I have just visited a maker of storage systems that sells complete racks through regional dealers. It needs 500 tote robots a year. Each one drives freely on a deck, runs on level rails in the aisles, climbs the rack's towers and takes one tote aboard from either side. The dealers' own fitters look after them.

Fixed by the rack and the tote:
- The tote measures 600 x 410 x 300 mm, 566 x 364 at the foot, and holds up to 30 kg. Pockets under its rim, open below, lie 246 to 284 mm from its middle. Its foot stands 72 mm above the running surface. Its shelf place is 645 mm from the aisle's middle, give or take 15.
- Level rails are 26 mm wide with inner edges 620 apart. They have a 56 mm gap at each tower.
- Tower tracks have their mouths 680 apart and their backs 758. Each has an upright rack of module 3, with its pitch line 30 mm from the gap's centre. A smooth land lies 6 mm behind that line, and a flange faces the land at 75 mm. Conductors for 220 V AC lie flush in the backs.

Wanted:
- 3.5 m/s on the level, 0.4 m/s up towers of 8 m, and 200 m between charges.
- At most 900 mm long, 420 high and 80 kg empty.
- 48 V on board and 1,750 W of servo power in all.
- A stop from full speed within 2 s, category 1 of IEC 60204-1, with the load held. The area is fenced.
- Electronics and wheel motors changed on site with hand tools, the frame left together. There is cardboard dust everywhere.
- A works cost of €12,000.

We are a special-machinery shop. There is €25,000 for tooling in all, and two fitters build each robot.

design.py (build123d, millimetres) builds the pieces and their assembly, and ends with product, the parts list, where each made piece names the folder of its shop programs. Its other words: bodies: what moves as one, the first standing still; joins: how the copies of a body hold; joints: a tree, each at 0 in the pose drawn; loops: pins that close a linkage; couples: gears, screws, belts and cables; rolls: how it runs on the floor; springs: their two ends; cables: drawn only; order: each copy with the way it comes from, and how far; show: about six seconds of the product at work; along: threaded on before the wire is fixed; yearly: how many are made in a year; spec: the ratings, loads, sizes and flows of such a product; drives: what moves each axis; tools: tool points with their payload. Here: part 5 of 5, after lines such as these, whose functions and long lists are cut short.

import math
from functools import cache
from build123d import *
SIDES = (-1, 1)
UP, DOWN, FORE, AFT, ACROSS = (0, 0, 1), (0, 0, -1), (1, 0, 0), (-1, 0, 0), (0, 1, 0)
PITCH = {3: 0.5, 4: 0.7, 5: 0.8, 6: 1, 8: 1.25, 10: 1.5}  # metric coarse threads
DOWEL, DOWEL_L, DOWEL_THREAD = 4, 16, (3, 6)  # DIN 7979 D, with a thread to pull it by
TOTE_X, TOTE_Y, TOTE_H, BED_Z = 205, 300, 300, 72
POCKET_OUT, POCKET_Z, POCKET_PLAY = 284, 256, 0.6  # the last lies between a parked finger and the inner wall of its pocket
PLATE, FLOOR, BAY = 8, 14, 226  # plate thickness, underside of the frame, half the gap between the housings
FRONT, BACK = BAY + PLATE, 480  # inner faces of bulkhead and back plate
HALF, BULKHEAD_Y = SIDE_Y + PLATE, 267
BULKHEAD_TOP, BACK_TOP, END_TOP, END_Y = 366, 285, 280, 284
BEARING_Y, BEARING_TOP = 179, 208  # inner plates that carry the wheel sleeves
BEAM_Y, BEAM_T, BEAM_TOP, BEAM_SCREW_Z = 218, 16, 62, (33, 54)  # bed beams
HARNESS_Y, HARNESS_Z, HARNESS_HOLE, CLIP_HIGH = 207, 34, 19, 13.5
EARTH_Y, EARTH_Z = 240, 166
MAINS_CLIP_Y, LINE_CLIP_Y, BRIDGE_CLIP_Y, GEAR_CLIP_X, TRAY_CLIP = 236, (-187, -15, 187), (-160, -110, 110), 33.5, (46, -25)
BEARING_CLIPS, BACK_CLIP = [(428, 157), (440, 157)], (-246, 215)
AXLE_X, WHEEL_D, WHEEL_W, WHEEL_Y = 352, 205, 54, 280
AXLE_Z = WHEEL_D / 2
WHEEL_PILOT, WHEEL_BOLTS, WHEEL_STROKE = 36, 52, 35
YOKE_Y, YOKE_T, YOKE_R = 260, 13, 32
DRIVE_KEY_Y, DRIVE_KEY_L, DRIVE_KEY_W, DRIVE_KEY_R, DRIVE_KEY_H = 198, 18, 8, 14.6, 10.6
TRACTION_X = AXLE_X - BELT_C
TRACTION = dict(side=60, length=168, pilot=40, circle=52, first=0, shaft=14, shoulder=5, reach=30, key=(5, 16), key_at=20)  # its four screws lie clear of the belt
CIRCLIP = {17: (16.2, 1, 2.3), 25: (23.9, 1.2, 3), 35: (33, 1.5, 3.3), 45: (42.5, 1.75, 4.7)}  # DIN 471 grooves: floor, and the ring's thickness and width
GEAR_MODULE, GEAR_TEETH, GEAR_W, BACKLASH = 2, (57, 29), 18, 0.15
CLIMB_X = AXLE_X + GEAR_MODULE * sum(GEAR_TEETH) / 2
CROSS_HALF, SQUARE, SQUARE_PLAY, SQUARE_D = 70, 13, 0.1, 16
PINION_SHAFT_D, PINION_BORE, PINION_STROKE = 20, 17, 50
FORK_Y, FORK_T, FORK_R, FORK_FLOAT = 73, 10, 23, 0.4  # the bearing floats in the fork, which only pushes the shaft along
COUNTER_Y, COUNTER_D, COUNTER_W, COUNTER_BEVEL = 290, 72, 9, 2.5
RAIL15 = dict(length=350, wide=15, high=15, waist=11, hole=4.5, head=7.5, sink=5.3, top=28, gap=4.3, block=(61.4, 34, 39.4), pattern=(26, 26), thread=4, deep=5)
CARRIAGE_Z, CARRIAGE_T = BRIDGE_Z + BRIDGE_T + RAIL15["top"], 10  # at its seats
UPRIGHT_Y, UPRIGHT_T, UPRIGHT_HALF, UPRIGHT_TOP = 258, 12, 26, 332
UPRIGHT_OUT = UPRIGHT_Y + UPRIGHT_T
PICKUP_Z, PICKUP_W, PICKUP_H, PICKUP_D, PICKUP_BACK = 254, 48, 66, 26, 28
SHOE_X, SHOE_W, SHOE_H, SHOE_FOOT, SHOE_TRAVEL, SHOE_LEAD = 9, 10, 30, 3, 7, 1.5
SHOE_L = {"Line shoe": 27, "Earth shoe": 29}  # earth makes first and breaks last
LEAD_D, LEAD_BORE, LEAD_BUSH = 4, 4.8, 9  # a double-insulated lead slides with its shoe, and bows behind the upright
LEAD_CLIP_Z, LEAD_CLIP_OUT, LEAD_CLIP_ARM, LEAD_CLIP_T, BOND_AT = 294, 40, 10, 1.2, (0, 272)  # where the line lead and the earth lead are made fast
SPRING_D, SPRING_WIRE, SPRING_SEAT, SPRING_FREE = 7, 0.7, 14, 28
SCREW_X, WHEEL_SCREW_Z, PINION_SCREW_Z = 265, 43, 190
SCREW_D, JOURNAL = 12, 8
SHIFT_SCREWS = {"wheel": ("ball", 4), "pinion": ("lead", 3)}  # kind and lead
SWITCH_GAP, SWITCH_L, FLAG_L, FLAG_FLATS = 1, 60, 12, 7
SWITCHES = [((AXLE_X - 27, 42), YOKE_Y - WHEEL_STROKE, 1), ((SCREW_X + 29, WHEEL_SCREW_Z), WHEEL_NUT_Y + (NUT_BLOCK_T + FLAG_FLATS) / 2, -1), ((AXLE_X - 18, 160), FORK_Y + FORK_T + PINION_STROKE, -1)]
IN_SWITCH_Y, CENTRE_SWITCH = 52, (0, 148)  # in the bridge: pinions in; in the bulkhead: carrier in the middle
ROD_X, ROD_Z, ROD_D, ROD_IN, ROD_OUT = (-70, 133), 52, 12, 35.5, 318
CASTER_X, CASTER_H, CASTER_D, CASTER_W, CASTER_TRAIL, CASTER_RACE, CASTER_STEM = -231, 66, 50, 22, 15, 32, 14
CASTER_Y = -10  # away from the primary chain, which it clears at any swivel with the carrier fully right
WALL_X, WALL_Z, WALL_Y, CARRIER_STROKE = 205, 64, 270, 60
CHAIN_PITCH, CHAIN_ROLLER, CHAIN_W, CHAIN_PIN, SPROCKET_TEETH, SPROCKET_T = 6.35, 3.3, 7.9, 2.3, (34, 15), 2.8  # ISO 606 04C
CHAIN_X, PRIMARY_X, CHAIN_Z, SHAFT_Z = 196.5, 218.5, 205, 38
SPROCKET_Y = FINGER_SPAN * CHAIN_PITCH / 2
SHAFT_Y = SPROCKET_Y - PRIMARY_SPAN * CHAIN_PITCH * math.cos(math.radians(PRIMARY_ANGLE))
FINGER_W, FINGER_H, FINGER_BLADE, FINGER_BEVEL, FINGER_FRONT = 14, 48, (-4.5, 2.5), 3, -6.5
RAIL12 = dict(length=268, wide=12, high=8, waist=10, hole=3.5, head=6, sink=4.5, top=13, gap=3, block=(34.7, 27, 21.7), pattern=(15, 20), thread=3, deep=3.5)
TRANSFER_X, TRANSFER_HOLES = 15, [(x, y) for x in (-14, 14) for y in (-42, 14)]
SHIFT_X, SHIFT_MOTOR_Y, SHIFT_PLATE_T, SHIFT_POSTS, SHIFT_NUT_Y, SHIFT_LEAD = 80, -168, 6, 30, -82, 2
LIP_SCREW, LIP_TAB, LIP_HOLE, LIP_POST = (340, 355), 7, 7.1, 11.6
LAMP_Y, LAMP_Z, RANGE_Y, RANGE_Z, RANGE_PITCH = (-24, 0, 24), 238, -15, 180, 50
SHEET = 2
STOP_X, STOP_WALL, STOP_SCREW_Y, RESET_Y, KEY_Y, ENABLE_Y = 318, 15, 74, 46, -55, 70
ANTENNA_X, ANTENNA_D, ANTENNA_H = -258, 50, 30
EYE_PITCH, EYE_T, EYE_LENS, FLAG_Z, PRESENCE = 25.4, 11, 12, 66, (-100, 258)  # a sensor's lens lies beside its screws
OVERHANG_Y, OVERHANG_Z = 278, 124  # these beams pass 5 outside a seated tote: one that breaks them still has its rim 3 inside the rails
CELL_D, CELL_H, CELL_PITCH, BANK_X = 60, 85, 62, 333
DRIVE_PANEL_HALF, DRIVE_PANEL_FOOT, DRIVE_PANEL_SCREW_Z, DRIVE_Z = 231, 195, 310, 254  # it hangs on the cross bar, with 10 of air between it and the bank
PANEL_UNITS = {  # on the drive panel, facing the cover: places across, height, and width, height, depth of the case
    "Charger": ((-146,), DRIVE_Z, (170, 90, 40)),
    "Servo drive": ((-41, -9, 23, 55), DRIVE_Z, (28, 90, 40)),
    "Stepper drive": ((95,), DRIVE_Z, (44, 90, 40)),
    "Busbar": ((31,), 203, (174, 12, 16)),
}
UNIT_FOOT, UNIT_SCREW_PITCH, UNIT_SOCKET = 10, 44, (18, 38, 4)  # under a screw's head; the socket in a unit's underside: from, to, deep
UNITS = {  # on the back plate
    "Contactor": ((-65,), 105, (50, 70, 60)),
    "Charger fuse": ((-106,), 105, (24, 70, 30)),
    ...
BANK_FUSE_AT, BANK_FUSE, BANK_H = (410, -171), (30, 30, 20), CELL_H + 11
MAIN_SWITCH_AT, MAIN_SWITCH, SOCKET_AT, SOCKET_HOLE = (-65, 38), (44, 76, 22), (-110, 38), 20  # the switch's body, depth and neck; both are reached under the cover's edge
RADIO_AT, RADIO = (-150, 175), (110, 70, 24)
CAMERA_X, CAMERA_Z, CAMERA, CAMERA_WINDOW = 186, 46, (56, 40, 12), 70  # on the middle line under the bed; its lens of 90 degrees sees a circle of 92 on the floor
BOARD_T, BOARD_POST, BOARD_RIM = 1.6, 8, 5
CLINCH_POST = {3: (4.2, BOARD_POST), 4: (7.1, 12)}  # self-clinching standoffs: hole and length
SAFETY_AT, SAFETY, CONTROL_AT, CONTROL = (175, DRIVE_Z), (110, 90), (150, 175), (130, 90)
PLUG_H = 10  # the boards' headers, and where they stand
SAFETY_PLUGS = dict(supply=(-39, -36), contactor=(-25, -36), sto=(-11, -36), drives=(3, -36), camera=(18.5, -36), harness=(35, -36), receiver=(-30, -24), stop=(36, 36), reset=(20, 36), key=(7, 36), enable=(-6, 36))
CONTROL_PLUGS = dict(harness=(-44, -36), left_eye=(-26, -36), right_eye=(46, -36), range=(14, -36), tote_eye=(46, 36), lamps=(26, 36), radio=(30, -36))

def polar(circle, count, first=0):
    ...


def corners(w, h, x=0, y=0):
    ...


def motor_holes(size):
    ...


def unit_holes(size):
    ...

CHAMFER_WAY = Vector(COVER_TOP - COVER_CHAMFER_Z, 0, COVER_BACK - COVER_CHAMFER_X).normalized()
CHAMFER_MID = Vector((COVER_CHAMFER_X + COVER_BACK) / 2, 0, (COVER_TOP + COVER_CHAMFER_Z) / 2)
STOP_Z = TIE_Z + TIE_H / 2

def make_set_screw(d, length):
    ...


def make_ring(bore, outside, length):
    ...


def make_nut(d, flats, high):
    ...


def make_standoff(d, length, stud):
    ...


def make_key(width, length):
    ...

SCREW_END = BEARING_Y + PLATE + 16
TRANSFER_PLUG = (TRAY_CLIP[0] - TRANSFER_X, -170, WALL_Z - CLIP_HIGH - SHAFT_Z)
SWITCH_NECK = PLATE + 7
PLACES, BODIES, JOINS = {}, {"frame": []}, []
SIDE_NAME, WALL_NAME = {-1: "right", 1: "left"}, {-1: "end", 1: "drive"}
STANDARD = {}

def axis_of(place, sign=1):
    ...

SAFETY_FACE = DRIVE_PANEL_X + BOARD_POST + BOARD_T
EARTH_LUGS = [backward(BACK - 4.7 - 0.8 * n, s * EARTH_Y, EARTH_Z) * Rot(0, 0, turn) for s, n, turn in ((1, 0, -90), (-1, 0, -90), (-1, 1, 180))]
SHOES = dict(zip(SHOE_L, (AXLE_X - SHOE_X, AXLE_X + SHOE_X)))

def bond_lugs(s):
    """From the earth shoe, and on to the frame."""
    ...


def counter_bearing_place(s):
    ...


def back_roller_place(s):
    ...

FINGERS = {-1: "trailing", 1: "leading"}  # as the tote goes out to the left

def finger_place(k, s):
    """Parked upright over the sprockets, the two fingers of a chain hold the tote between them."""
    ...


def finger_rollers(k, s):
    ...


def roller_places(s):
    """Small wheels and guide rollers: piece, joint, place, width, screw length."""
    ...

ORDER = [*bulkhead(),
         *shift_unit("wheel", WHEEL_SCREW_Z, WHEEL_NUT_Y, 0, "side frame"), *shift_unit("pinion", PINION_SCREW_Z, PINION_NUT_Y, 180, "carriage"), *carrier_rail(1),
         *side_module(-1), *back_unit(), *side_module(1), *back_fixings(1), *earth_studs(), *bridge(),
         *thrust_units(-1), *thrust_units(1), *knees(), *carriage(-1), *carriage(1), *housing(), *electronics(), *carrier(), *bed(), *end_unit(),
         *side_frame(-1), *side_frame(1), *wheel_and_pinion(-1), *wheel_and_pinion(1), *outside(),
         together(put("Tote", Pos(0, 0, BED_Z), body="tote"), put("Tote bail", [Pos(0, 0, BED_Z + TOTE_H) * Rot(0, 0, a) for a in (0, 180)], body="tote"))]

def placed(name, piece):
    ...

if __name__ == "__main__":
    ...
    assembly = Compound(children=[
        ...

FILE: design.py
        *placed("Key 4x20", make_key(4, 20)),  # Key 4x20
        *placed("Key 5x16", make_key(5, 16)),  # Key 5x16
        *placed("Key 5x18", make_key(5, 18)),  # Key 5x18
        *placed("Key 6x18", make_key(6, 18)),  # Key 6x18
        *placed("Key 6x28", make_key(6, 28)),  # Key 6x28
        *placed("Large washer M4", make_ring(4.3, 12, 1)),  # Large washer M4
        *placed("Nut M5", make_nut(5, 8, 4.7)),  # Nut M5
        *placed("Nut M8", make_nut(8, 13, 6.8)),  # Nut M8
        *placed("Set screw M5x6", make_set_screw(5, 6)),  # Set screw M5x6
        *placed("Set screw M5x25", make_set_screw(5, 25)),  # Set screw M5x25
        *placed("Standoff M3x8", make_standoff(3, 8, 6)),  # Standoff M3x8
        *placed("Standoff M4x12", make_standoff(4, 12, 8)),  # Standoff M4x12
        *placed("Standoff M4x15", make_standoff(4, 15, 8)),  # Standoff M4x15
        *placed("Standoff M4x20", make_standoff(4, 20, 8)),  # Standoff M4x20
        *placed("Standoff M4x40", make_standoff(4, 40, 8)),  # Standoff M4x40
        *placed("Standoff M4x50", make_standoff(4, 50, 8)),  # Standoff M4x50
        *placed("Standoff M5x50", make_standoff(5, 50, 8)),  # Standoff M5x50
        *placed("Thin nut M8", make_nut(8, 13, 4)),  # Thin nut M8
        *placed("Thin nut M12", make_nut(12, 18, 6)),  # Thin nut M12
        *placed("Washer M6", make_ring(6.4, 12, 1.6)),  # Washer M6
    ])


# ---- Product

ALU, SHEET_ALU, ALLOY, C45 = "aluminium 6061-T6", "aluminium 5052-H32", "alloy steel 42CrMo4", "steel C45"
BLACK, BLUED, WHITE = "black anodised", "blackened steel", "#eceae4 plastic"
MADE = {
    **dict.fromkeys(["Bulkhead", "Back plate", "End frame", "Side plate", "Bearing plate", "Gear plate", "Rail bridge", "Cross bar", "Tie bar", "Bed beam", "Cross member", "Rod block", "Caster pad", "Cartridge",
                     "Yoke", "Fork", "Carriage", "Upright", "Stepper bracket", "Nut block", "Saddle", "Drive wall", "End wall", "Shift motor plate", "Shift lug", "Cover block",
                     "Left upright", "Knee", "Side rib", "Wheel bracket"], (ALU, BLACK)),
    **dict.fromkeys(["Belly plate", "Tray", "Tray shim", "Top panel", "Stop panel", "Cradle", "Lamp bracket", "Radio plate"], (SHEET_ALU, BLACK)),
    **dict.fromkeys(["Axle", "Sleeve", "Cross shaft", "Pinion shaft", "Climb gear", "Motor gear", "Pinion", "Counter wheel"], (ALLOY, BLUED)),
    **dict.fromkeys(["Drive key", "Finger", "Long shaft", "Drive stub", "Idler pin"], (C45, BLUED)),
    **dict.fromkeys(["Drive cover", "Thin cover"], ("PC-ABS V0", WHITE)),
    **dict.fromkeys(["Pickup holder", "Pickup back"], ("phenolic laminate", "black plastic")),
    **dict.fromkeys(["Controller board", "Safety board"], ("FR4", "green plastic")),
    "Wheel": (ALU, "aluminium"), "Tyre": ("rubber", "#26272a rubber"), "Side beam": ("structural steel S355", BLUED), "Guide rod": (C45, "chrome"),
    "Shoe spring": ("stainless steel 304", "stainless steel"), "Wear strip": ("HDPE", "grey plastic"), "Tote guide": ("HDPE", WHITE),
    "Wheel guard": ("HDPE", "black plastic"), "Chain guide": ("HDPE", "black plastic"), "Tensioner": ("acetal (POM)", "black plastic"), "Skirt": ("PP", "#1b2a55 plastic"),
    "Roller post": (ALU, BLACK), "Drive panel": (SHEET_ALU, BLACK), "Camera bracket": (SHEET_ALU, BLACK),
}


def thread(d, start, end, male=False, pitch=None):
    return {"male": male, "d": d, "pitch": pitch or PITCH[d], "from": list(start), "to": list(end)}


def taps(d, points, z0, z1):
    return [thread(d, (x, y, z0), (x, y, z1)) for x, y in points]


def stud(d, z0, z1, pitch=None):
    return [thread(d, (0, 0, z0), (0, 0, z1), True, pitch)]


def buy(name, grams, finish="steel", threads=None, material="steel", **more):
    return {"bought": name, "grams": grams, "finish": finish, "material": material, **({"threads": threads} if threads else {}), **more}


def unit(name, material="steel", **parts):
    """The parts of one bought unit: grams, finish and threads of each."""
    return {part.replace("_", " "): buy(name, *rest, material=material) for part, rest in parts.items()}


def rings(number, name, grams):
    return {f"Bearing {number} outer ring": buy(name, 0.7 * grams), f"Bearing {number} inner ring": buy(name, 0.3 * grams)}


CASE, DARK = "dark grey paint", "black plastic"
UNIT_NAMES = {"Charger": ("capacitor charger 220 V AC to 48 V DC 20 A, set to 45 V, isolated, with fan and thermal cut-out", 800), "Servo drive": ("servo drive 48 V 30 A 60 A peak with CAN, quick-stop input, STO and brake output", 130),
              "Stepper drive": ("three-axis stepper drive 48 V 4.5 A with CAN and ten inputs", 180), "Busbar": ("insulated two-pole DC link busbar 100 A for five drives", 110),
              "Contactor": ("two-pole DC contactor 48 V 100 A with 24 V coil, precharge and mirror contact", 340), "Converter": ("DC-DC converter 18-75 V to 24 V 6 A", 170), "Dump resistor": ("dump resistor 4.7 ohm 200 W", 150),
              "Charger fuse": ("fuse holder with 25 A fuse 80 V and through terminal", 50), "Converter fuse": ("fuse holder with 10 A fuse 80 V and through terminal", 45), "Mains fuse": ("fuse holder with slow 6.3 A fuse 250 V", 45),
              "Stop receiver": ("safe radio stop receiver 24 V, PL d, with two stop contacts, a changeover reset contact and built-in antenna", 75)}
BOUGHT = {
    **{name: {"bought": standard} for name, standard in STANDARD.items()},
    "Clinch nut M4": {"bought": "CLINCH M4"}, "Thin nut M8": {"bought": "ISO4035 M8x1"}, "Thin nut M12": {"bought": "ISO4035 M12x1"}, "Finger pin": {"bought": "ISO2338 4x8"},
    "Dowel": buy(f"hardened dowel pin DIN 7979 D {DOWEL} m6 x {DOWEL_L} with pulling thread M3", 1.3, "steel", taps(DOWEL_THREAD[0], [(0, 0)], DOWEL_L, DOWEL_L - DOWEL_THREAD[1])),
    **{f"Clinch standoff M{d}": {"bought": f"STANDOFF M{d}x{length}"} for d, (_, length) in CLINCH_POST.items()},
    **{f"Nut M{d}": {"bought": f"ISO4032 M{d}"} for d in (5, 8)}, "Washer M6": {"bought": "ISO7089 M6"}, "Large washer M4": buy("large washer ISO7093 M4, 12 x 1", 0.8, "zinc steel"),
    "Spring pin": buy("slotted spring pin ISO 8752 3 x 20, heavy duty, 6.32 kN", 0.7, BLUED, material="spring steel"), "Finger roller": buy("sintered bronze bush 4 x 8 x 4", 1, "bronze", material="sintered bronze"),
    "Harness grommet": buy("push-in rubber grommet for a 19 hole, 16 bore", 1.2, "black rubber", material="rubber"),
    "Lead bush": buy("push-in nylon bush for a 9 hole, 4.8 bore", 0.7, DARK, material="PA6"), "Lead clip": buy("nylon loop clamp for one lead of 4 mm, M4", 0.55, DARK, material="PA6"),
    "Lip post": buy("knurled press-in threaded standoff M4 x 12", 2.5, "steel", taps(4, [(0, 0)], LIP_POST, -0.4)),
    **{name: buy(f"copper-graphite collector shoe {SHOE_W} x {SHOE_H} x {length}, 20 A, with tamped, extra-flexible silicone lead", 1.4 * length, "#5a4034 paint", material="copper") for name, length in SHOE_L.items()},
    "Cable clip": buy("screw-on cable clip for a bundle of 15", 2, DARK, material="PA6"), "Ring terminal": buy("crimp ring terminal M5, blue, 1.5-2.5 mm2", 0.9, material="copper"),
    **{f"Bearing {n} {ring} ring": {"bought": f"BEARING {n}"} for n in (6903,) for ring in ("inner", "outer")},
    **rings(6909, "sealed ball bearing 6909-2RS 45 x 68 x 12", 130), **rings(3807, "sealed double-row angular contact ball bearing 3807-2RS 35 x 47 x 10", 42),
    **rings(6905, "sealed ball bearing 6905-2RS 25 x 42 x 9", 42), **rings("F6801", "flanged sealed ball bearing F6801-2RS 12 x 21 x 5", 7),
    **{f"Bush {size}": buy("greased PTFE-lined wrapped bush " + size.replace("x", " x "), grams, "bronze") for size, grams in (("35x39x15", 26), ("20x23x20", 15), ("12x14x15", 4), ("12x14x10", 3))},

    **{f"Circlip {d}": buy(f"shaft circlip DIN 471 {d} x {CIRCLIP[d][1]}", grams, BLUED, material="spring steel", flexible=True) for d, grams in ((17, 1), (25, 2), (45, 7))},
    "Circlip 35": buy("spiral retaining ring without lugs, for a DIN 471 groove 35 x 1.5", 4, BLUED, material="spring steel", flexible=True),
    **{f"Key {w}x{length}": buy(f"parallel key DIN6885 A {w} x {w} x {length}", round(w * w * length / 135, 1)) for w, length in ((4, 20), (5, 16), (5, 18), (6, 18), (6, 28))},
    **{f"Standoff M{d}x{length}": buy(f"male-female hexagon standoff M{d} x {length} + {2 * d - 2 * (d == 5)}", round(d * d * length / 65, 1), "steel", stud(d, 0, -min(2 * d, 8)) + taps(d, [(0, 0)], length, max(length - 12, 1)))
       for d, length in ((3, 8), (4, 12), (4, 15), (4, 20), (4, 40), (4, 50), (5, 50))},
    "Spacer ring": buy("steel spacer ring 28 x 31 x 3", 3.3), "Pulley spacer": buy("steel spacer ring 14 x 20 x 6", 7.5),
    "End washer": buy("washer DIN 440 6.6 x 22 x 2", 5, BLUED), "Pulley washer": buy("washer DIN 440 5.5 x 18 x 2", 3.6, BLUED),
    **unit("brushless servo motor 48 V 400 W, 60 frame, wound for 2610 rpm at 30 V, with 4:1 planetary gearhead, 24 V spring brake and encoder", Traction_motor=(2300, CASE, taps(5, motor_holes(TRACTION), 0, -9)), Traction_output=(60, "steel", taps(5, [(0, 0)], TRACTION["reach"], TRACTION["reach"] - 12.5))),
    **unit("brushless servo motor 48 V 750 W, 80 frame, wound for 2510 rpm at 30 V, with 10:1 planetary gearhead, 24 V spring brake 4 Nm and absolute encoder", Climb_motor=(4650, CASE), Climb_output=(125,)),
    **unit("brushless servo motor 48 V 200 W with 20:1 right-angle gearhead, hollow output, 24 V spring brake and absolute encoder", Transfer_motor=(1480, CASE, taps(4, TRANSFER_HOLES, WALL_Z - SHAFT_Z, WALL_Z - SHAFT_Z - 9)), Transfer_output=(90,)),
    **unit("double-shaft stepper motor NEMA 23, 56 x 76, 4.2 A, 2 Nm", Stepper=(1000, CASE), Stepper_shaft=(50,)),
    **unit("stepper motor NEMA 17, 1.7 A, with lead screw Tr8 x 2 x 170 and nut", Shift_motor=(340, CASE, taps(3, corners(31, 31), 0, -4.5)), Shift_screw=(60,), Shift_nut=(14, "brass")),
    **{f"{hand}-hand {kind} {part}": buy(name.format(hand.lower()), *rest) for hand in ("Right", "Left")
       for kind, name, nut in (("ball", "ball screw 12 x 4 {} hand with machined ends and flange nut with wipers", (100,)), ("lead", "lead screw Tr12 x 3 {} hand with machined ends and polymer flange nut", (18, "#d8d2b8 plastic")))
       for part, rest in (("screw", (100, "steel", stud(JOURNAL, SCREW_END, SCREW_END - 7, 1))), ("nut", nut))},
    **unit("flanged thrust bearing unit FK8 with lock nut", Thrust_housing=(110, BLUED), Thrust_sleeve=(30, "steel", [thread(JOURNAL, (0, 0, SCREW_END - 1), (0, 0, SCREW_END - 7), pitch=1)])),
    "Coupling": buy("flexible slit coupling 8 x 8, 3 Nm, with clamp hubs and their screws", 22, "aluminium", material="aluminium"),
    "Wheel pulley": buy("timing pulley 5M, 48 teeth, without flanges, for 25 mm, bored 45 with keyway", 195, "aluminium", material="aluminium"),
    "Motor pulley": buy("timing pulley 5M, 24 teeth, with flanges, for 25 mm, bored 14 with keyway and recess", 62, "aluminium", material="aluminium"),
    "Belt": buy("high-torque timing belt 355-5M-25, 650 N working pull", 34, "black rubber", material="rubber"),
    **{name: buy(f"sprocket 04C, {teeth} teeth, bored 12 and cross-drilled 3", grams, BLUED) for name, teeth, grams in (("Finger sprocket", 34, 90), ("Primary sprocket", 15, 28))},
    **unit("idler sprocket 04C, 34 teeth, with sealed ball bearing of bore 12", Idler_sprocket=(100, BLUED), Idler_inner_ring=(7,)), "Idler spacer": buy("steel spacer 12.1 x 18 x 4", 4),
    **unit("roller chain 04C, 194 links, with two extended pins 80 links apart", Finger_chain=(175,), Chain_pin=(0.1,)), "Primary chain": buy("roller chain 04C, 84 links", 77),
    **unit("profile rail 15 x 350 with two blocks and wipers", Carriage_rail=(500,), Carriage_block=(180, "steel", taps(4, corners(*RAIL15["pattern"]), RAIL15["top"], RAIL15["top"] - RAIL15["deep"]))),
    **unit("miniature profile rail 12 x 268 with two blocks and wipers", Carrier_rail=(170,), Carrier_block=(34, "steel", taps(3, corners(*RAIL12["pattern"]), RAIL12["top"], RAIL12["top"] - RAIL12["deep"]))),
    **unit("sealed ball bearing 3004-2RS, 42 x 16, on an M10 stud", Counter_bearing_stud=(35, "steel", stud(10, 0, -11)), Counter_bearing_ring=(130,)),
    **unit("stud track roller 16 x 10, M6", Back_roller_stud=(5, "steel", stud(6, 0, -8)), Back_roller_ring=(12,)),
    **unit("polyurethane wheel 60 x 30 with sealed ball bearings", "polyurethane", Small_wheel_sleeve=(16,), Small_wheel_hub=(70, "aluminium"), Small_wheel_tread=(65, "#26272a rubber")),
    **unit("polyurethane guide roller 68 x 20 with sealed ball bearings", "polyurethane", Guide_roller_sleeve=(12,), Guide_roller_hub=(90, "aluminium"), Guide_roller_tread=(40, "#26272a rubber")),
    **unit("swivel castor for vehicles, 80 kg at 16 km/h, with polyurethane wheel 50 x 22 on two sealed ball bearings, double ball race and stem M10",
           Caster_plate=(50, "zinc steel", stud(10, 0, CASTER_STEM)), Caster_fork=(95, "zinc steel"), Caster_wheel=(75, "#26272a rubber")),
    **unit("supercapacitor module 48 V 100 F, 18 cells with balancing and thermistor", "aluminium", Bank_frame=(700, DARK, taps(5, [(BANK_FUSE_AT[0] - BANK_X, BANK_FUSE_AT[1])], BANK_H, BANK_H - 7)), Bank_cells=(18 * 337, "#2a56a8 plastic")),
    **{name: buy(*UNIT_NAMES[name], CASE, taps(4, unit_holes(size), 0, 9), "aluminium") for name, (_, _, size) in UNITS.items()},
    **{name: buy(*UNIT_NAMES[name], CASE, material="aluminium") for name in PANEL_UNITS},
    "Bank fuse": buy("terminal fuse block with 63 A fuse 80 V, 10 kA", 50, DARK, material="plastic"),
    **unit("four-pole isolator, two poles 48 V 100 A and two 250 V 16 A in separate chambers, 22 mm neck, lockable", "plastic", Main_switch_body=(170, DARK, stud(MAIN_SWITCH[2], 0, SWITCH_NECK, 1)), Main_switch_knob=(8, "#d8281e plastic"),
           Main_switch_nut=(3, DARK, [thread(MAIN_SWITCH[2], (0, 0, 0), (0, 0, 5), pitch=1)])),
    **unit("touch-proof two-pole panel socket 48 V 30 A, M20", "plastic", Service_socket=(22, DARK, stud(SOCKET_HOLE, 0, -25, 1)), Service_socket_nut=(3, DARK, [thread(SOCKET_HOLE, (0, 0, 0), (0, 0, 4), pitch=1)])),
    "Radio": buy("industrial WLAN client 24 V with two antenna ports", 200, CASE, taps(4, unit_holes(RADIO), 0, 9), "aluminium"),
    "Camera": buy("flat floor marker camera 24 V with 90 degree lens, ring light and CAN", 50, DARK, taps(3, unit_holes(CAMERA), 0, 6), "plastic"),
    "Range sensor": buy("laser range sensor 24 V", 60, DARK, taps(4, [(0, s * RANGE_PITCH / 2) for s in SIDES], 0, 8), "plastic"),
    "Photo sensor": buy("photoelectric sensor 24 V PNP", 15, "aluminium", material="plastic"), "Overhang sensor": buy("photoelectric sensor 24 V PNP with background suppression", 15, "#c0281e plastic", material="plastic"),
    "Inductive switch": buy("inductive switch M8 x 1, 24 V PNP, 2 mm on all metals", 18, "steel", stud(8, 0, -SWITCH_L, 1)),
    "Antenna": buy("WLAN dome antenna with M12 stud", 45, WHITE, stud(12, 0, -12, 1), "plastic"),
    **{f"{colour} lamp": buy(f"LED signal lamp 24 V, {colour.lower()}, M8", 5, finish, stud(8, 0, -16, 1), "plastic") for colour, finish in (("Amber", "#4a3410 plastic"), ("Green", "#20e060 plastic"))},
    "Enabling socket": buy("five-pole panel socket 24 V with M12 mounting thread and bridging cap", 15, DARK, stud(12, 0, -14, 1), "plastic"),
    "Reset button": buy("push button 24 V with changeover contact, M12", 10, DARK, stud(12, 0, -18, 1), "plastic"), "Key switch": buy("key switch 24 V, M12, with its key", 18, "chrome", stud(12, 0, -20, 1)),
    **unit("emergency stop button 22 mm, twist release, 2 NC", "plastic", Stop_button_body=(35, "#e8c020 plastic", stud(22, 0, -12, 1)), Stop_button_head=(10, "#d8281e plastic"), Stop_button_nut=(3, DARK, [thread(22, (0, 0, 0), (0, 0, 5), pitch=1)])),
    "Tote": buy("stacking tote 600 x 410 x 300 with bails", 3100, "#5b8fe0 plastic", material="PP", prop=True), "Tote bail": buy("stacking tote 600 x 410 x 300 with bails", 100, DARK, material="PP", prop=True),
}

JOINTS, LOOPS, COUPLES, SPRINGS, DRIVES = [], [], [], [], []


def joint(name, kind, on, at, axis, span=None, moves=None, **more):
    JOINTS.append({"name": name, "type": kind, "on": on, "moves": moves or name, "at": list(at), "axis": list(axis), **({"range": list(span)} if span else {}), **more})


def couple(follows, drive, between, **more):
    COUPLES.append({"follows": follows, "drive": drive, "between": between, **more})


def drive(name, by, rated, peak, speed, brake=False):  # for wheels and climb, the speed is the drive's cap
    DRIVES.append({"joint": name, "by": by, "rated": rated, "peak": peak, "speed": speed, "brake": brake})


joint("climb", "hinge", "frame", (AXLE_X, 0, AXLE_Z), ACROSS, moves="cross shaft")
joint("climb output", "hinge", "frame", (CLIMB_X, 0, AXLE_Z), ACROSS)
couple("climb output", "climb", ["Motor gear-1", "Climb gear-1"], ratio=-GEAR_TEETH[0] / GEAR_TEETH[1])
# While the pinions enter, the brake is off and the servo gives way to their pointed teeth
drive("climb", ["Climb motor-1", "Climb output-1"], 42, 67, 915, True)

for n, (s, side) in enumerate(SIDE_NAME.items(), 1):
    out, hub, motor = (0, s, 0), (AXLE_X, s * YOKE_Y, AXLE_Z), f"{side} traction output"
    joint(f"{side} wheel shift", "slide", "frame", (ROD_X[1], s * BEAM_Y, ROD_Z), out, (-WHEEL_STROKE, 0), f"{side} side frame")
    joint(f"{side} wheel", "hinge", f"{side} side frame", hub, ACROSS)
    joint(f"{side} sleeve", "slide", f"{side} wheel", (AXLE_X, s * DRIVE_KEY_Y, AXLE_Z), out, (0, WHEEL_STROKE))
    LOOPS.append({"between": [f"{side} sleeve", "frame"], "at": [AXLE_X, s * BEARING_Y, AXLE_Z], "axis": list(ACROSS)})
    joint(motor, "hinge", "frame", (TRACTION_X, s * BEARING_Y, AXLE_Z), ACROSS)
    couple(motor, f"{side} wheel", [f"Motor pulley-{n}", f"Wheel pulley-{n}"], belt=f"Belt-{n}")
    drive(f"{side} wheel", [f"Traction motor-{n}", f"Traction output-{n}"], 9, 20, 2250, True)
    joint(f"{side} pinion shift", "slide", "frame", (AXLE_X, s * FORK_Y, CARRIAGE_Z), out, (0, PINION_STROKE), f"{side} carriage")
    joint(f"{side} pinion", "slide", "cross shaft", (AXLE_X, s * CROSS_HALF / 2, AXLE_Z), out, (0, PINION_STROKE))
    LOOPS.append({"between": [f"{side} pinion", f"{side} carriage"], "at": [AXLE_X, s * FORK_Y, AXLE_Z], "axis": list(ACROSS)})
    joint(f"{side} counter bearing", "hinge", f"{side} carriage", counter_bearing_place(s).position, ACROSS)
    joint(f"{side} counter wheel", "hinge", f"{side} pinion", (AXLE_X, s * COUNTER_Y, AXLE_Z), ACROSS)
    joint(f"{side} back roller", "hinge", f"{side} carriage", back_roller_place(s).position, FORE)
    for m, name in enumerate(SHOES, 2 * n - 1):
        shoe, seat = f"{side} {name.lower()}", PLACES["Shoe spring"][m - 1]
        joint(shoe, "slide", f"{side} carriage", seat.position, out, (-SHOE_TRAVEL, 0))
        SPRINGS.append({"copy": f"Shoe spring-{m}", "from": [f"{side} carriage", list(seat.position)], "to": [shoe, list((seat * Pos(0, 0, SHOE_TRAVEL + SPRING_SEAT)).position)]})
    for _, name, place, _, _ in roller_places(s):
        joint(name, "hinge", f"{side} side frame", place.position, axis_of(place))

# The wheels slide while the robot hangs on its pinions, against up to 720 N of drag a side with a full tote. On ball screws that takes 1 Nm of the 1.5 that the stepper gives at 300 rpm.
# A side load on the wheels pushes one nut in and pulls the other out, and so does not turn the screws. The pinions' screws lock themselves, so that they stay out without power.
for n, (name, z, *rating) in enumerate((("wheel", WHEEL_SCREW_Z, 850, 1050, 20), ("pinion", PINION_SCREW_Z, 350, 570, 40)), 1):
    kind, lead = SHIFT_SCREWS[name]
    joint(f"{name} screws", "hinge", "frame", (SCREW_X, 0, z), ACROSS)
    couple(f"{name} screws", f"right {name} shift", [f"Left-hand {kind} screw-1", f"Left-hand {kind} nut-1"], ratio=-360 / lead, unit=True)
    couple(f"left {name} shift", f"{name} screws", [f"Right-hand {kind} nut-1", f"Right-hand {kind} screw-1"], ratio=-lead / 360, unit=True)
    drive(f"right {name} shift", [f"Stepper-{n}", f"Stepper shaft-{n}"], *rating)  # for each side

# The trailing finger pushes the tote by its pocket, while the leading one swings down round the sprocket and runs back below.
# With the carrier 40 out, the next finger to come round pushes the tote on to 645 by the pocket's outer face; with 60 out, a finger fetches it from 627 to 663.
FINGER_RUN = (0, 2 * SPROCKET_Y)
POCKET_FREE = POCKET_OUT - SPROCKET_Y - FINGER_W / 2  # how far the tote lags when one finger pulls it
PER_DEGREE = SPROCKET_TEETH[0] * CHAIN_PITCH / 360
joint("carrier shift", "slide", "frame", (BAY, 0, CHAIN_Z), ACROSS, (-CARRIER_STROKE, CARRIER_STROKE), "carrier")
joint("carrier screw", "hinge", "frame", (SHIFT_X, SHIFT_MOTOR_Y, SHAFT_Z), ACROSS)
couple("carrier screw", "carrier shift", ["Shift screw-1", "Shift nut-1"], ratio=-360 / SHIFT_LEAD, unit=True)
drive("carrier shift", ["Shift motor-1", "Shift screw-1"], 200, 300, 40)  # the screw locks itself
joint("transfer", "hinge", "carrier", (TRANSFER_X, SHAFT_Y, SHAFT_Z), AFT, [round(mm / PER_DEGREE) for mm in FINGER_RUN], "long shaft")
drive("transfer", ["Transfer motor-1", "Transfer output-1"], 9, 14, 900, True)  # the peak is the drive's current limit
for n, (k, name) in enumerate(WALL_NAME.items(), 1):
    chain, driver = f"Finger chain-{n}", f"Finger sprocket-{n}"
    joint(f"{name} sprocket", "hinge", "carrier", (k * WALL_X, SPROCKET_Y, CHAIN_Z), AFT)
    joint(f"{name} idler", "hinge", "carrier", (k * WALL_X, -SPROCKET_Y, CHAIN_Z), AFT)
    couple(f"{name} sprocket", "transfer", [f"Primary sprocket-{2 * n - 1}", f"Primary sprocket-{2 * n}"], belt=f"Primary chain-{n}")
    couple(f"{name} idler", f"{name} sprocket", [f"Idler sprocket-{n}", driver], belt=chain)
    trailing, leading = (f"{name} {role} finger" for role in FINGERS.values())
    joint(trailing, "slide", "carrier", finger_place(k, -1).position, ACROSS, (FINGER_RUN[0] - 0.5, FINGER_RUN[1] + 0.5))
    couple(trailing, f"{name} sprocket", [driver, f"Finger-{2 * n - 1}"], belt=chain)
    joint(leading, "turn-slide", "carrier", (k * CHAIN_X, SPROCKET_Y, CHAIN_Z), (0, -1, 0), about=list(AFT), range={"turn": [0, 180], "slide": [0, FINGER_RUN[1] - 180 * PER_DEGREE]},
          after={leading + ".turn": 180, "transfer": 200}, holds_by=[f"Finger-{2 * n}", chain])
    for s, role in FINGERS.items():
        for j, place in enumerate(finger_rollers(k, s), 1):
            joint(f"{name} {role} finger roller {j}", "hinge", f"{name} {role} finger", place.position, FORE)
# The tote lies loose on the wear strips and goes with the finger in its pocket; this range is open only while the leading fingers are down
joint("tote", "slide", "drive trailing finger", (0, 0, BED_Z), ACROSS, (0, POCKET_FREE), lifts_off=True, after={f"{name} leading finger.turn": 90 for name in WALL_NAME.values()})
joint("main switch", "hinge", "frame", (BACK, *MAIN_SWITCH_AT), FORE, (0, 90), holds_by=["Main switch body-1", "Main switch knob-1"])
joint("caster fork", "hinge", "frame", (CASTER_X, CASTER_Y, CASTER_H), UP)
joint("caster wheel", "hinge", "caster fork", (CASTER_X - CASTER_TRAIL, CASTER_Y, CASTER_D / 2), ACROSS)
joint("stop button", "slide", "frame", (STOP_X, 0, STOP_Z + SHEET), UP, (-5, 0), holds_by=["Stop button body-1", "Stop button head-1"])


def cable(d, *way, finish="black rubber"):
    """Straight runs through the corners given, with bends of 3.5 diameters; a body's name holds for the corners after it."""
    body, stops = "frame", []
    for item in way:
        if isinstance(item, str):
            body = item
        else:
            stops.append((body, Vector(item)))
    through = []
    for k, ((first, a), (second, b)) in enumerate(zip(stops, stops[1:])):
        run, bends = (b - a).normalized(), (k > 0, k < len(stops) - 2)
        bend = min(3.5 * d, (0.48 if all(bends) else 0.94) * (b - a).length)
        for on, point in ((first, a + run * bend * bends[0]), (second, b - run * bend * bends[1])):
            through.append([on, [round(v, 1) for v in point], [round(v, 3) + 0 for v in run]])
    return {"d": d, "finish": finish, "through": through}


def loom(d, finishes, first, *way):
    """Single cores side by side along one way; the first of them starts on the side given."""
    way = [Vector(p) for p in way]
    runs, count, cores = [(b - a).normalized() for a, b in zip(way, way[1:])], len(finishes), []
    for finish, place in zip(finishes, polar(d / math.sin(math.pi / count), count)):
        points = [Plane(way[0], first, runs[0]).from_local_coords(place)]
        for corner, run, onward in zip(way[1:], runs, [*runs[1:], runs[-1]]):
            points.append(points[-1] + run * (corner - points[-1]).dot(run + onward) / run.dot(run + onward))
        cores.append(cable(d, *points, finish=finish))
    return cores


def bowed(*runs):
    """Runs of one cable, which bows freely from each to the next."""
    return {**runs[0], "through": [point for run in runs for point in run["through"]]}


def socket(x, y, z):
    """Down to the height z from the socket under a unit on the drive panel."""
    return [(x, y, DRIVE_Z - PANEL_UNITS["Charger"][2][1] / 2 + UNIT_SOCKET[2]), (x, y, z)]


def safety_plug(name, z, out=16):
    """Out from a plug of the safety board, and up or down to the height z."""
    (u, v), x = SAFETY_PLUGS[name], SAFETY_FACE + PLUG_H
    y, at = SAFETY_AT[0] + u, SAFETY_AT[1] + v
    return [(x, y, at), (x + out, y, at), (x + out, y, z)]


def over_bar(name):
    """From an upper plug of the safety board over the cross bar."""
    way = safety_plug(name, 312, 12)
    return [*way, (456, way[0][1], 331), (420, way[0][1], 331)]


def to_main_switch(dx, dy):
    """A mains lead, down through the clip on the right bearing plate."""
    x, y, rear = BEARING_CLIPS[1][0] + dx, CLIP_HIGH - BEARING_Y + dy, BACK - MAIN_SWITCH[1] + 10 + dx
    return [(x, y, 185 + dy), (x, y, 120), (rear, -130, MAIN_SWITCH_AT[1] + dy), (rear, MAIN_SWITCH_AT[0] - MAIN_SWITCH[0] / 2, MAIN_SWITCH_AT[1] + dy)]


def down_post(dy, top):
    """Line or neutral, down through the clip on the back plate and on to the main switch."""
    x, y = BACK - CLIP_HIGH, BACK_CLIP[0] + dy
    return [(x, y, top), (x, y, 185 + dy), *to_main_switch(-2.2, dy)]


def control_plug(name, out=0):
    u, v = CONTROL_PLUGS[name]
    return -FRONT - BOARD_POST - BOARD_T - PLUG_H - out, CONTROL_AT[0] - u, CONTROL_AT[1] + v


def lug_end(lug, high=22):
    return [(lug * Pos(out, 0, z)).position for out, z in ((33, high), (31, 2), (17.8, 2))]


def bed_run(dy, dz):
    """Down through the gear plate's clip, out through the bearing plate's window and on through the bulkhead."""
    x, lane, y, z = AXLE_X + GEAR_CLIP_X + dy, 37.5 + dz, HARNESS_Y + dy, HARNESS_Z + dz
    return [(414 + dy, lane, 158 - dy), (x, lane, 148 - dy), (x, lane, z + 3), (x + 12, y + 1.6 * dz, z + 2), (335, y + 1.6 * dz, 29), (266, y + 1.6 * dz, 29), (244, y, z), (FRONT - 20, y, z)]


def along_bridge(s, dx, dz):
    """In through the clips on the rail bridge's edge."""
    return [(423.5 + dx, s * 172, 177 + dz), (423.5 + dx, s * 98, 177 + dz)]


# Supply. Track rails, 220 V AC 5 A: the left pickup takes line and earth, the right one neutral and earth, by double-insulated leads of 1.5 mm2, held in clips.
# Line goes through the 6.3 A fuse, just behind its pickup; line and neutral then go through two poles of the main switch to the charger. With the switch off, neither rails nor bank feed anything.
# Each earth shoe is bonded to its upright, and each upright and the charger to a stud on the back plate.
# Bank, 48 V to 30 V: through the 63 A fuse on its terminal, the main switch's other two poles and the contactor to the busbar under the drives, in single cores of 10 mm2.
# Two fuses branch off behind the main switch: 25 A for the charger and the service socket (4 mm2), and 10 A for the converter (1 mm2).
# The socket fills a new or flat bank, and empties it for service. The charger stops at 45 V, which leaves 14 kJ of room; a descent of 8 m gives back 6.
# Converter, 24 V 6 A: to the safety board, and from it to the drives' logic, the stop receiver, the camera and the harness.
# Controller board: makes its own 3.3 V; it commands the drives by CAN through the harness.
# Servo drives, from right to left: right traction, transfer, left traction, climb. Phases are single cores: 4 mm2 for the climb motor (21 A to lift, 43 A peak)
# and 2.5 mm2 for traction (14 A, 35 A peak), each with a fourth lead for brake and encoder. The transfer motor (5 A) has one hybrid cable with 0.75 mm2 phases.
# The climb drive switches the dump resistor, which works only over 48 V; each traction drive reads the rail flag sensor on its side.
# Stepper drive: wheel shift, pinion shift and carrier shift motors; it reads nine inductive switches: each side's wheels and pinion in and out, and the carrier's middle.
# The pinions may draw in only while both sides' wheels are out, and the wheels only while both pinions are out. It drives only with both pinions in and the carrier in the middle.
# Safety board, stop category 1: the stop button and the fence's radio stop hold two force-guided relays. When these drop, the servo drives ramp down at once, at 2.5 m/s2, in 1.6 s from full speed. The same signal goes to the stepper drive's tenth input, which halts its motors at once.
# Two delayed relays follow after some 2.3 s, and cut the contactor's coil by one lead, and the drives' STO and brakes by another; the brakes so close at rest. Neither lead has a permanent 24 V core.
# The stop circuit also passes through the enabling socket, closed there by its cap. A fitter's hand switch takes the cap's place; by a fifth core it tells the controller to creep, and makes the robot's reset button live.
# The reset comes by radio from the fence, outside it, to all robots wherever they stand; the button on the robot works only with the hand switch plugged in. Either needs the key on, and all relays and the contactor dropped.
# Controller board's plugs: radio, lamps, range sensor, tote sensor and both overhang sensors. Both antennas lead to the radio.
RED, GREY, ORANGE, EARTH, PHASE = "#b8302a rubber", "grey rubber", "#d08020 rubber", "#7aa820 rubber", "black rubber"
POLES, MOTOR, CORNER = (RED, PHASE), (PHASE, PHASE, PHASE, GREY), (0, 1, 1)
DRIVE_Y = PANEL_UNITS["Servo drive"][0] + PANEL_UNITS["Stepper drive"][0]
CABLES = [
    cable(LEAD_D, (463.5, 244, 265), (463.5, 244, DRIVE_PANEL_SCREW_Z), (463.5, -200, DRIVE_PANEL_SCREW_Z), *down_post(2.2, DRIVE_PANEL_SCREW_Z), finish=ORANGE),
    *[cable(LEAD_D, *socket(476, -196 + 2 * dy, 185 + dy), *to_main_switch(2.2, dy), finish=ORANGE) for dy in (-2.2, 2.2)],
    cable(3, *socket(472.5, -208, EARTH_Z), lug_end(EARTH_LUGS[2])[-1], finish=EARTH),
    *loom(7, POLES, FORE, (410, -186, 332), (410, -213, 332), (410, -213, 226), (428, -200.5, 180), (428, -200.5, 135), (436, -212, 38), (436, -87, 38)),
    *loom(7, POLES, FORE, (450, -65, 60), (450, -65, 70)),
    *loom(7, POLES, FORE, (458, -52, 140), (458, -52, 197)),
    *[core for y in (-90, -118) for core in loom(7, POLES, FORE, (465, y, 82), (465, y - 4, 82))],
    *loom(5, POLES, ACROSS, *socket(473, -106, 140)),
    *loom(5, POLES, ACROSS, (468, -110, 47.5), (468, -110, 70)),
    *loom(3, POLES, FORE, (465, -146, 128), (465, -152, 128)),
    cable(4, *safety_plug("supply", 189), (424, 133, 190), (413, 110, 190), (413, -70, 190), (427, -98, 177), (427, -128, 177), (457, -157, 166), (457, -157, 140)),
    cable(4, *safety_plug("contactor", 189), (424, 147, 191), (413, 120, 194), (413, -60, 194), (428, -82, 170), (428, -82, 140)),
    cable(4, *safety_plug("drives", 190, 28), *socket(486, 109, 190)[::-1], finish=GREY),
    *[cable(4, *socket(486, a + 3, 197), *socket(486, b - 3, 197)[::-1], finish=GREY) for a, b in zip(DRIVE_Y, DRIVE_Y[1:])],
    cable(3, *safety_plug("sto", 196, 24), (492, 84, 193), *socket(482, DRIVE_Y[3] + 5, 193)[::-1], finish=RED),
    *[cable(3, *socket(482, a + 5, 200), *socket(482, b - 5, 200)[::-1], finish=RED) for a, b in zip(DRIVE_Y, DRIVE_Y[1:-1])],
    cable(5, *safety_plug("receiver", 184, 22), (445, 115, 187), (445, 115, 154), (460, 115, 154)),
    cable(5, *socket(474, 63, 188), (426, 63, 188), (418, 54, 158), (391, 52, 152), (391, 52, 36), (430, 80, 29), (462, 80, 29)),
    *loom(4, MOTOR, CORNER[::-1], *socket(474, -41, 187), (425, -41, 187), (416, -63, 152), (325, -63, 142), (300, -55, 138), (279.6, -55, 138)),
    *loom(4, MOTOR, CORNER[::-1], *socket(474, 23, 187), (424, 23, 187), (416, 63, 160), (325, 63, 142), (300, 55, 138), (279.6, 55, 138)),
    *loom(5, MOTOR, CORNER[::-1], *socket(474, 52, 182), (438, 52, 182), (438, 84, 150), (438, 121, 148)),
    cable(8, *socket(478, -9, 184), (420, -9, 184), (424, 38, 194), (420, 40, 154), (AXLE_X + GEAR_CLIP_X - 3, 37.5, 150), *bed_run(-3, 0)[2:], (150, 203, 34), (130, 201, 38), (84, 201, 38), (66, 170, 20), (66, 112, 20), (110, 84, 20), (110, 34, 20), "carrier", (46, 34, 40), (46, 5, 50.5),
          (46, SHAFT_Y + TRANSFER_PLUG[1], 50.5), finish=GREY),
    cable(6, *safety_plug("harness", 182, 22), (425.5, 208, 180), *along_bridge(1, 2, 2), (426, 50, 178), *bed_run(4, 0), (150, 211, 34), (130, 208, 38), (30, 208, 38), (10, 211, 34), (-255, 211, 34), (-252, 207, 76), (-276, 198, 104),
          control_plug("harness", 22), control_plug("harness"), finish=GREY),
    cable(4, *socket(471, 97, 186), (428, 94, 186), (422, 46, 174), *bed_run(2, 5.2), (172, 190, 20), (150, 60, 20), (150, -60, 20), (172, -190, 20), (156, -196, 29), (101.2, -196, 29)),
    cable(4, *socket(471, 91, 186), (420, 88, 186), (414, 30, 166), (330, 30, 160), (308, 29, 142), (280, 22, 142), (280, 22, 161.8)),
    cable(4, *socket(471, 85, 186), (418, 82, 186), (414, 48, 162), (379, 48, 156), (379, 48, 22), (312, 36, 22), (312, 0, 24), (293.2, 0, 24)),
    cable(3, *socket(471, 79, 191), (417, 72, 191), (414, 27, 182), (412, 27, 164), (300, 27, 164), (292, 0, 148), (WALL_X + PLATE + SWITCH_GAP + SWITCH_L, *CENTRE_SWITCH)),
    cable(4, *safety_plug("camera", 189), (424, 192, 191), (413, 140, 198), (414, -41.5, 198), (415, -41.5, 163), (385.5, -41.5, 158), (385.5, -41.5, 24), (330, -86, 24), (256, -86, 24), (240, -86, 37),
          (CAMERA_X, -86, 42), (CAMERA_X, -50, CAMERA_Z + 6), (CAMERA_X, -CAMERA[0] / 2, CAMERA_Z + 6)),
    cable(4, *over_bar("stop"), (380, 0, 330), (STOP_X + 11, 0, 330)),
    *[cable(3, *over_bar(name), (390, 165, 325), (STOP_X, y, 325), (STOP_X, y, z)) for name, y, z in (("reset", RESET_Y, 334.5), ("key", KEY_Y, 332.5))],
    cable(4, *over_bar("enable"), (390, 165, 325), (STOP_X, ENABLE_Y, 325), (STOP_X, ENABLE_Y, 338.5)),
    cable(3, CHAMFER_MID - CHAMFER_WAY * 12, CHAMFER_MID - CHAMFER_WAY * 22, (453, 40, 328), (426, 180, 337), (418, 220, 334), (418, 214, 196), *along_bridge(1, -3.5, 3), (420, 44, 176), *bed_run(2, -5.2),
          (150, 207, 28.5), (130, 205.5, 32.6), (30, 205.5, 32.6), (10, 207, 28.5), (-243, 207, 28.5), (-243, 203, 100), (-254, 40, 104), (-252, -120, 110), (-246, -120, 140)),
    cable(3, (ANTENNA_X, 0, END_TOP - 12), (ANTENNA_X, 0, 252), (-246, -60, 232), (-246, -120, 232), (-246, -120, 210)),
    cable(4, control_plug("radio"), control_plug("radio", 16), (-270, 90, 126), (-270, -110, 126), (-273, -120, 150), (-257, -120, 150), finish=GREY),
    cable(4, control_plug("range"), control_plug("range", 14), (-262, 114, 118), (-244, 40, 130), (-240, RANGE_Y, 150), (-240, RANGE_Y, RANGE_Z), (-255, RANGE_Y, RANGE_Z)),
    *[cable(2, control_plug("lamps"), control_plug("lamps", 10), (-262, 90, 226), (-252, y + 8, LAMP_Z - 6), (-254, y, LAMP_Z), (-265, y, LAMP_Z)) for y in LAMP_Y],
    cable(3, control_plug("tote_eye"), control_plug("tote_eye", 12), (-262, 70, 218), (-246, 0, 220), (-240, -90, 222), (-240, -90, PRESENCE[1] - 16)),
    cable(3, control_plug("left_eye"), control_plug("left_eye", 12), (-262, 230, 128), (-240, 250, OVERHANG_Z), (-240, OVERHANG_Y - 3.5, OVERHANG_Z)),
    cable(3, control_plug("right_eye"), control_plug("right_eye", 12), (-262, 90, 100), (-262, -220, 100), (-240, -250, OVERHANG_Z), (-240, 3.5 - OVERHANG_Y, OVERHANG_Z)),
]
for s, side in SIDE_NAME.items():
    (line, earth), (from_shoe, to_frame) = SHOES.values(), bond_lugs(s)
    seat, clip, lane = s * (UPRIGHT_OUT + PICKUP_BACK + SHOE_TRAVEL + SPRING_SEAT), s * MAINS_CLIP_Y, 49 if s > 0 else -37.5
    up = lambda x, y: [(x, lane, 160), (415, lane, 166), (415, lane, 187), (417, y, 191), *socket(477, y, 191)[::-1]]  # to the stepper drive
    (wheels_in, wheels_out, pinion_out), ends = [at for at, _, _ in SWITCHES], [s * (face - way * (SWITCH_GAP + SWITCH_L)) for _, face, way in SWITCHES]
    sliding = lambda d, name, x, finish: cable(d, f"{side} {name} shoe", (x, seat, PICKUP_Z), (x, s * (UPRIGHT_Y - 8), PICKUP_Z), finish=finish)
    held, flag_y = s * (UPRIGHT_Y - LEAD_CLIP_OUT - LEAD_CLIP_T - LEAD_D / 2), DRIVE_Y[s + 1] + 8
    CABLES += [bowed(sliding(LEAD_D, "line", line, ORANGE), cable(LEAD_D, f"{side} carriage", (line, held, LEAD_CLIP_Z - 6), (line, held, LEAD_CLIP_Z + 6)),
                     cable(LEAD_D, (386, clip, 333), (421.5, clip, 333), (421.5, clip, 252), *([(450, 240, 252)] if s > 0 else down_post(-2.2, 252)))),
               bowed(sliding(3, "earth", earth, EARTH), cable(3, f"{side} carriage", (earth + 8, s * 222, 276), (earth + 12, s * 222, 294), *lug_end(from_shoe)[1:])),
               bowed(cable(3, f"{side} carriage", *lug_end(to_frame, 14)[::-1], finish=EARTH),
                     cable(3, (400, clip, 322), (427, clip, 326), (427, clip, 262), (414, s * 232, 246), (428, s * 238, 200), *lug_end(EARTH_LUGS[s < 0]))),
               cable(3, (wheels_in[0], ends[0], wheels_in[1]), (wheels_in[0], s * 140, wheels_in[1]), (383, lane, 48), *up(383, 84 + s * 1.5)),
               cable(3, (wheels_out[0], ends[1], wheels_out[1]), (wheels_out[0], s * 237, wheels_out[1]), (308, s * 237, 57), (308, s * 195, 56), (378, s * 195, 45), (378, s * 150, 45), (386, lane, 52), *up(386, 90 + s * 1.5)),
               cable(3, (AXLE_X, s * IN_SWITCH_Y, 149), (AXLE_X, s * IN_SWITCH_Y, 132), (389, lane, 132), *up(389, 96 + s * 1.5)),
               cable(3, (pinion_out[0], ends[2], pinion_out[1]), (pinion_out[0], s * 208, pinion_out[1]), (419, s * 198, 174), *along_bridge(s, -3.5, -3), (417, 62 + s * 8, 191), (441, 70, 191), (449, 102 + s * 1.5, 191), *socket(477, 102 + s * 1.5, 191)[::-1]),
               cable(3, (245, s * BULKHEAD_Y, FLAG_Z + 6), (245, s * 238, FLAG_Z + 6), (245, s * 238, 160), (280, s * 236, 186), (419, s * 198, 184), *along_bridge(s, 0, 5), (420, flag_y, 192), *socket(477, flag_y, 192)[::-1])]


def transfer(degrees, tote):
    """The chains at one place, with the leading fingers where they carry them."""
    swing = {"turn": min(degrees, 180), "slide": round(max(degrees - 180, 0) * PER_DEGREE, 1)}
    return {"transfer": degrees, "tote": tote, **{f"{name} leading finger.{part}": at for name in WALL_NAME.values() for part, at in swing.items()}}

product = {
    "name": "Tote carrier",
    "yearly": 500,
    "pieces": {**{name: {"folder": name.lower().replace(" ", "_"), "material": material, "finish": finish} for name, (material, finish) in MADE.items()}, **BOUGHT},
    "bodies": BODIES,
    "joins": JOINS,
    "joints": JOINTS,
    "loops": LOOPS,
    "couples": COUPLES,
    "springs": SPRINGS,
    "drives": DRIVES,
    "tools": [{"on": "Tray-1", "at": [0, 0, BED_Z], "payload_kg": 30}],
    # Chains, belts and shoes have no guards: it runs behind the warehouse's fence or by a fitter's hand switch, and the shoes are live only inside a tower.
    "rolls": {"along": [1, 0, 0], "wheels": [["right wheel", "Tyre-1"], ["left wheel", "Tyre-2"], ["caster wheel", "Caster wheel-1"]]},
    "cables": CABLES,
    "order": ORDER,
    "show": [{"move": {"roll": 400}, "seconds": 1.2},
             {"move": {"carrier shift": CARRIER_STROKE}, "seconds": 0.6},
             *[{"move": transfer(degrees, tote), "seconds": seconds, "steady": True}
               for degrees, tote, seconds in ((50, 12, 0.15), (180, 1, 0.2), (560, 1, 0.6), (560 - POCKET_FREE / PER_DEGREE, POCKET_FREE, 0.2), (180, POCKET_FREE, 0.6), (50, POCKET_FREE, 0.2), (30, 9, 0.1), (0, 0, 0.2))],
             {"move": {"carrier shift": 0}, "seconds": 0.6},
             {"move": {"right pinion shift": PINION_STROKE}, "seconds": 0.7},
             {"move": {"right wheel shift": -WHEEL_STROKE}, "seconds": 0.7},
             {"move": {"climb": 360}, "seconds": 1.2}],
    "spec": {"grams": 63300, "size": [813, 676, None], "volts": 48, "watts": 1750},  # the mass is an estimate: 60 kg and the tote
}
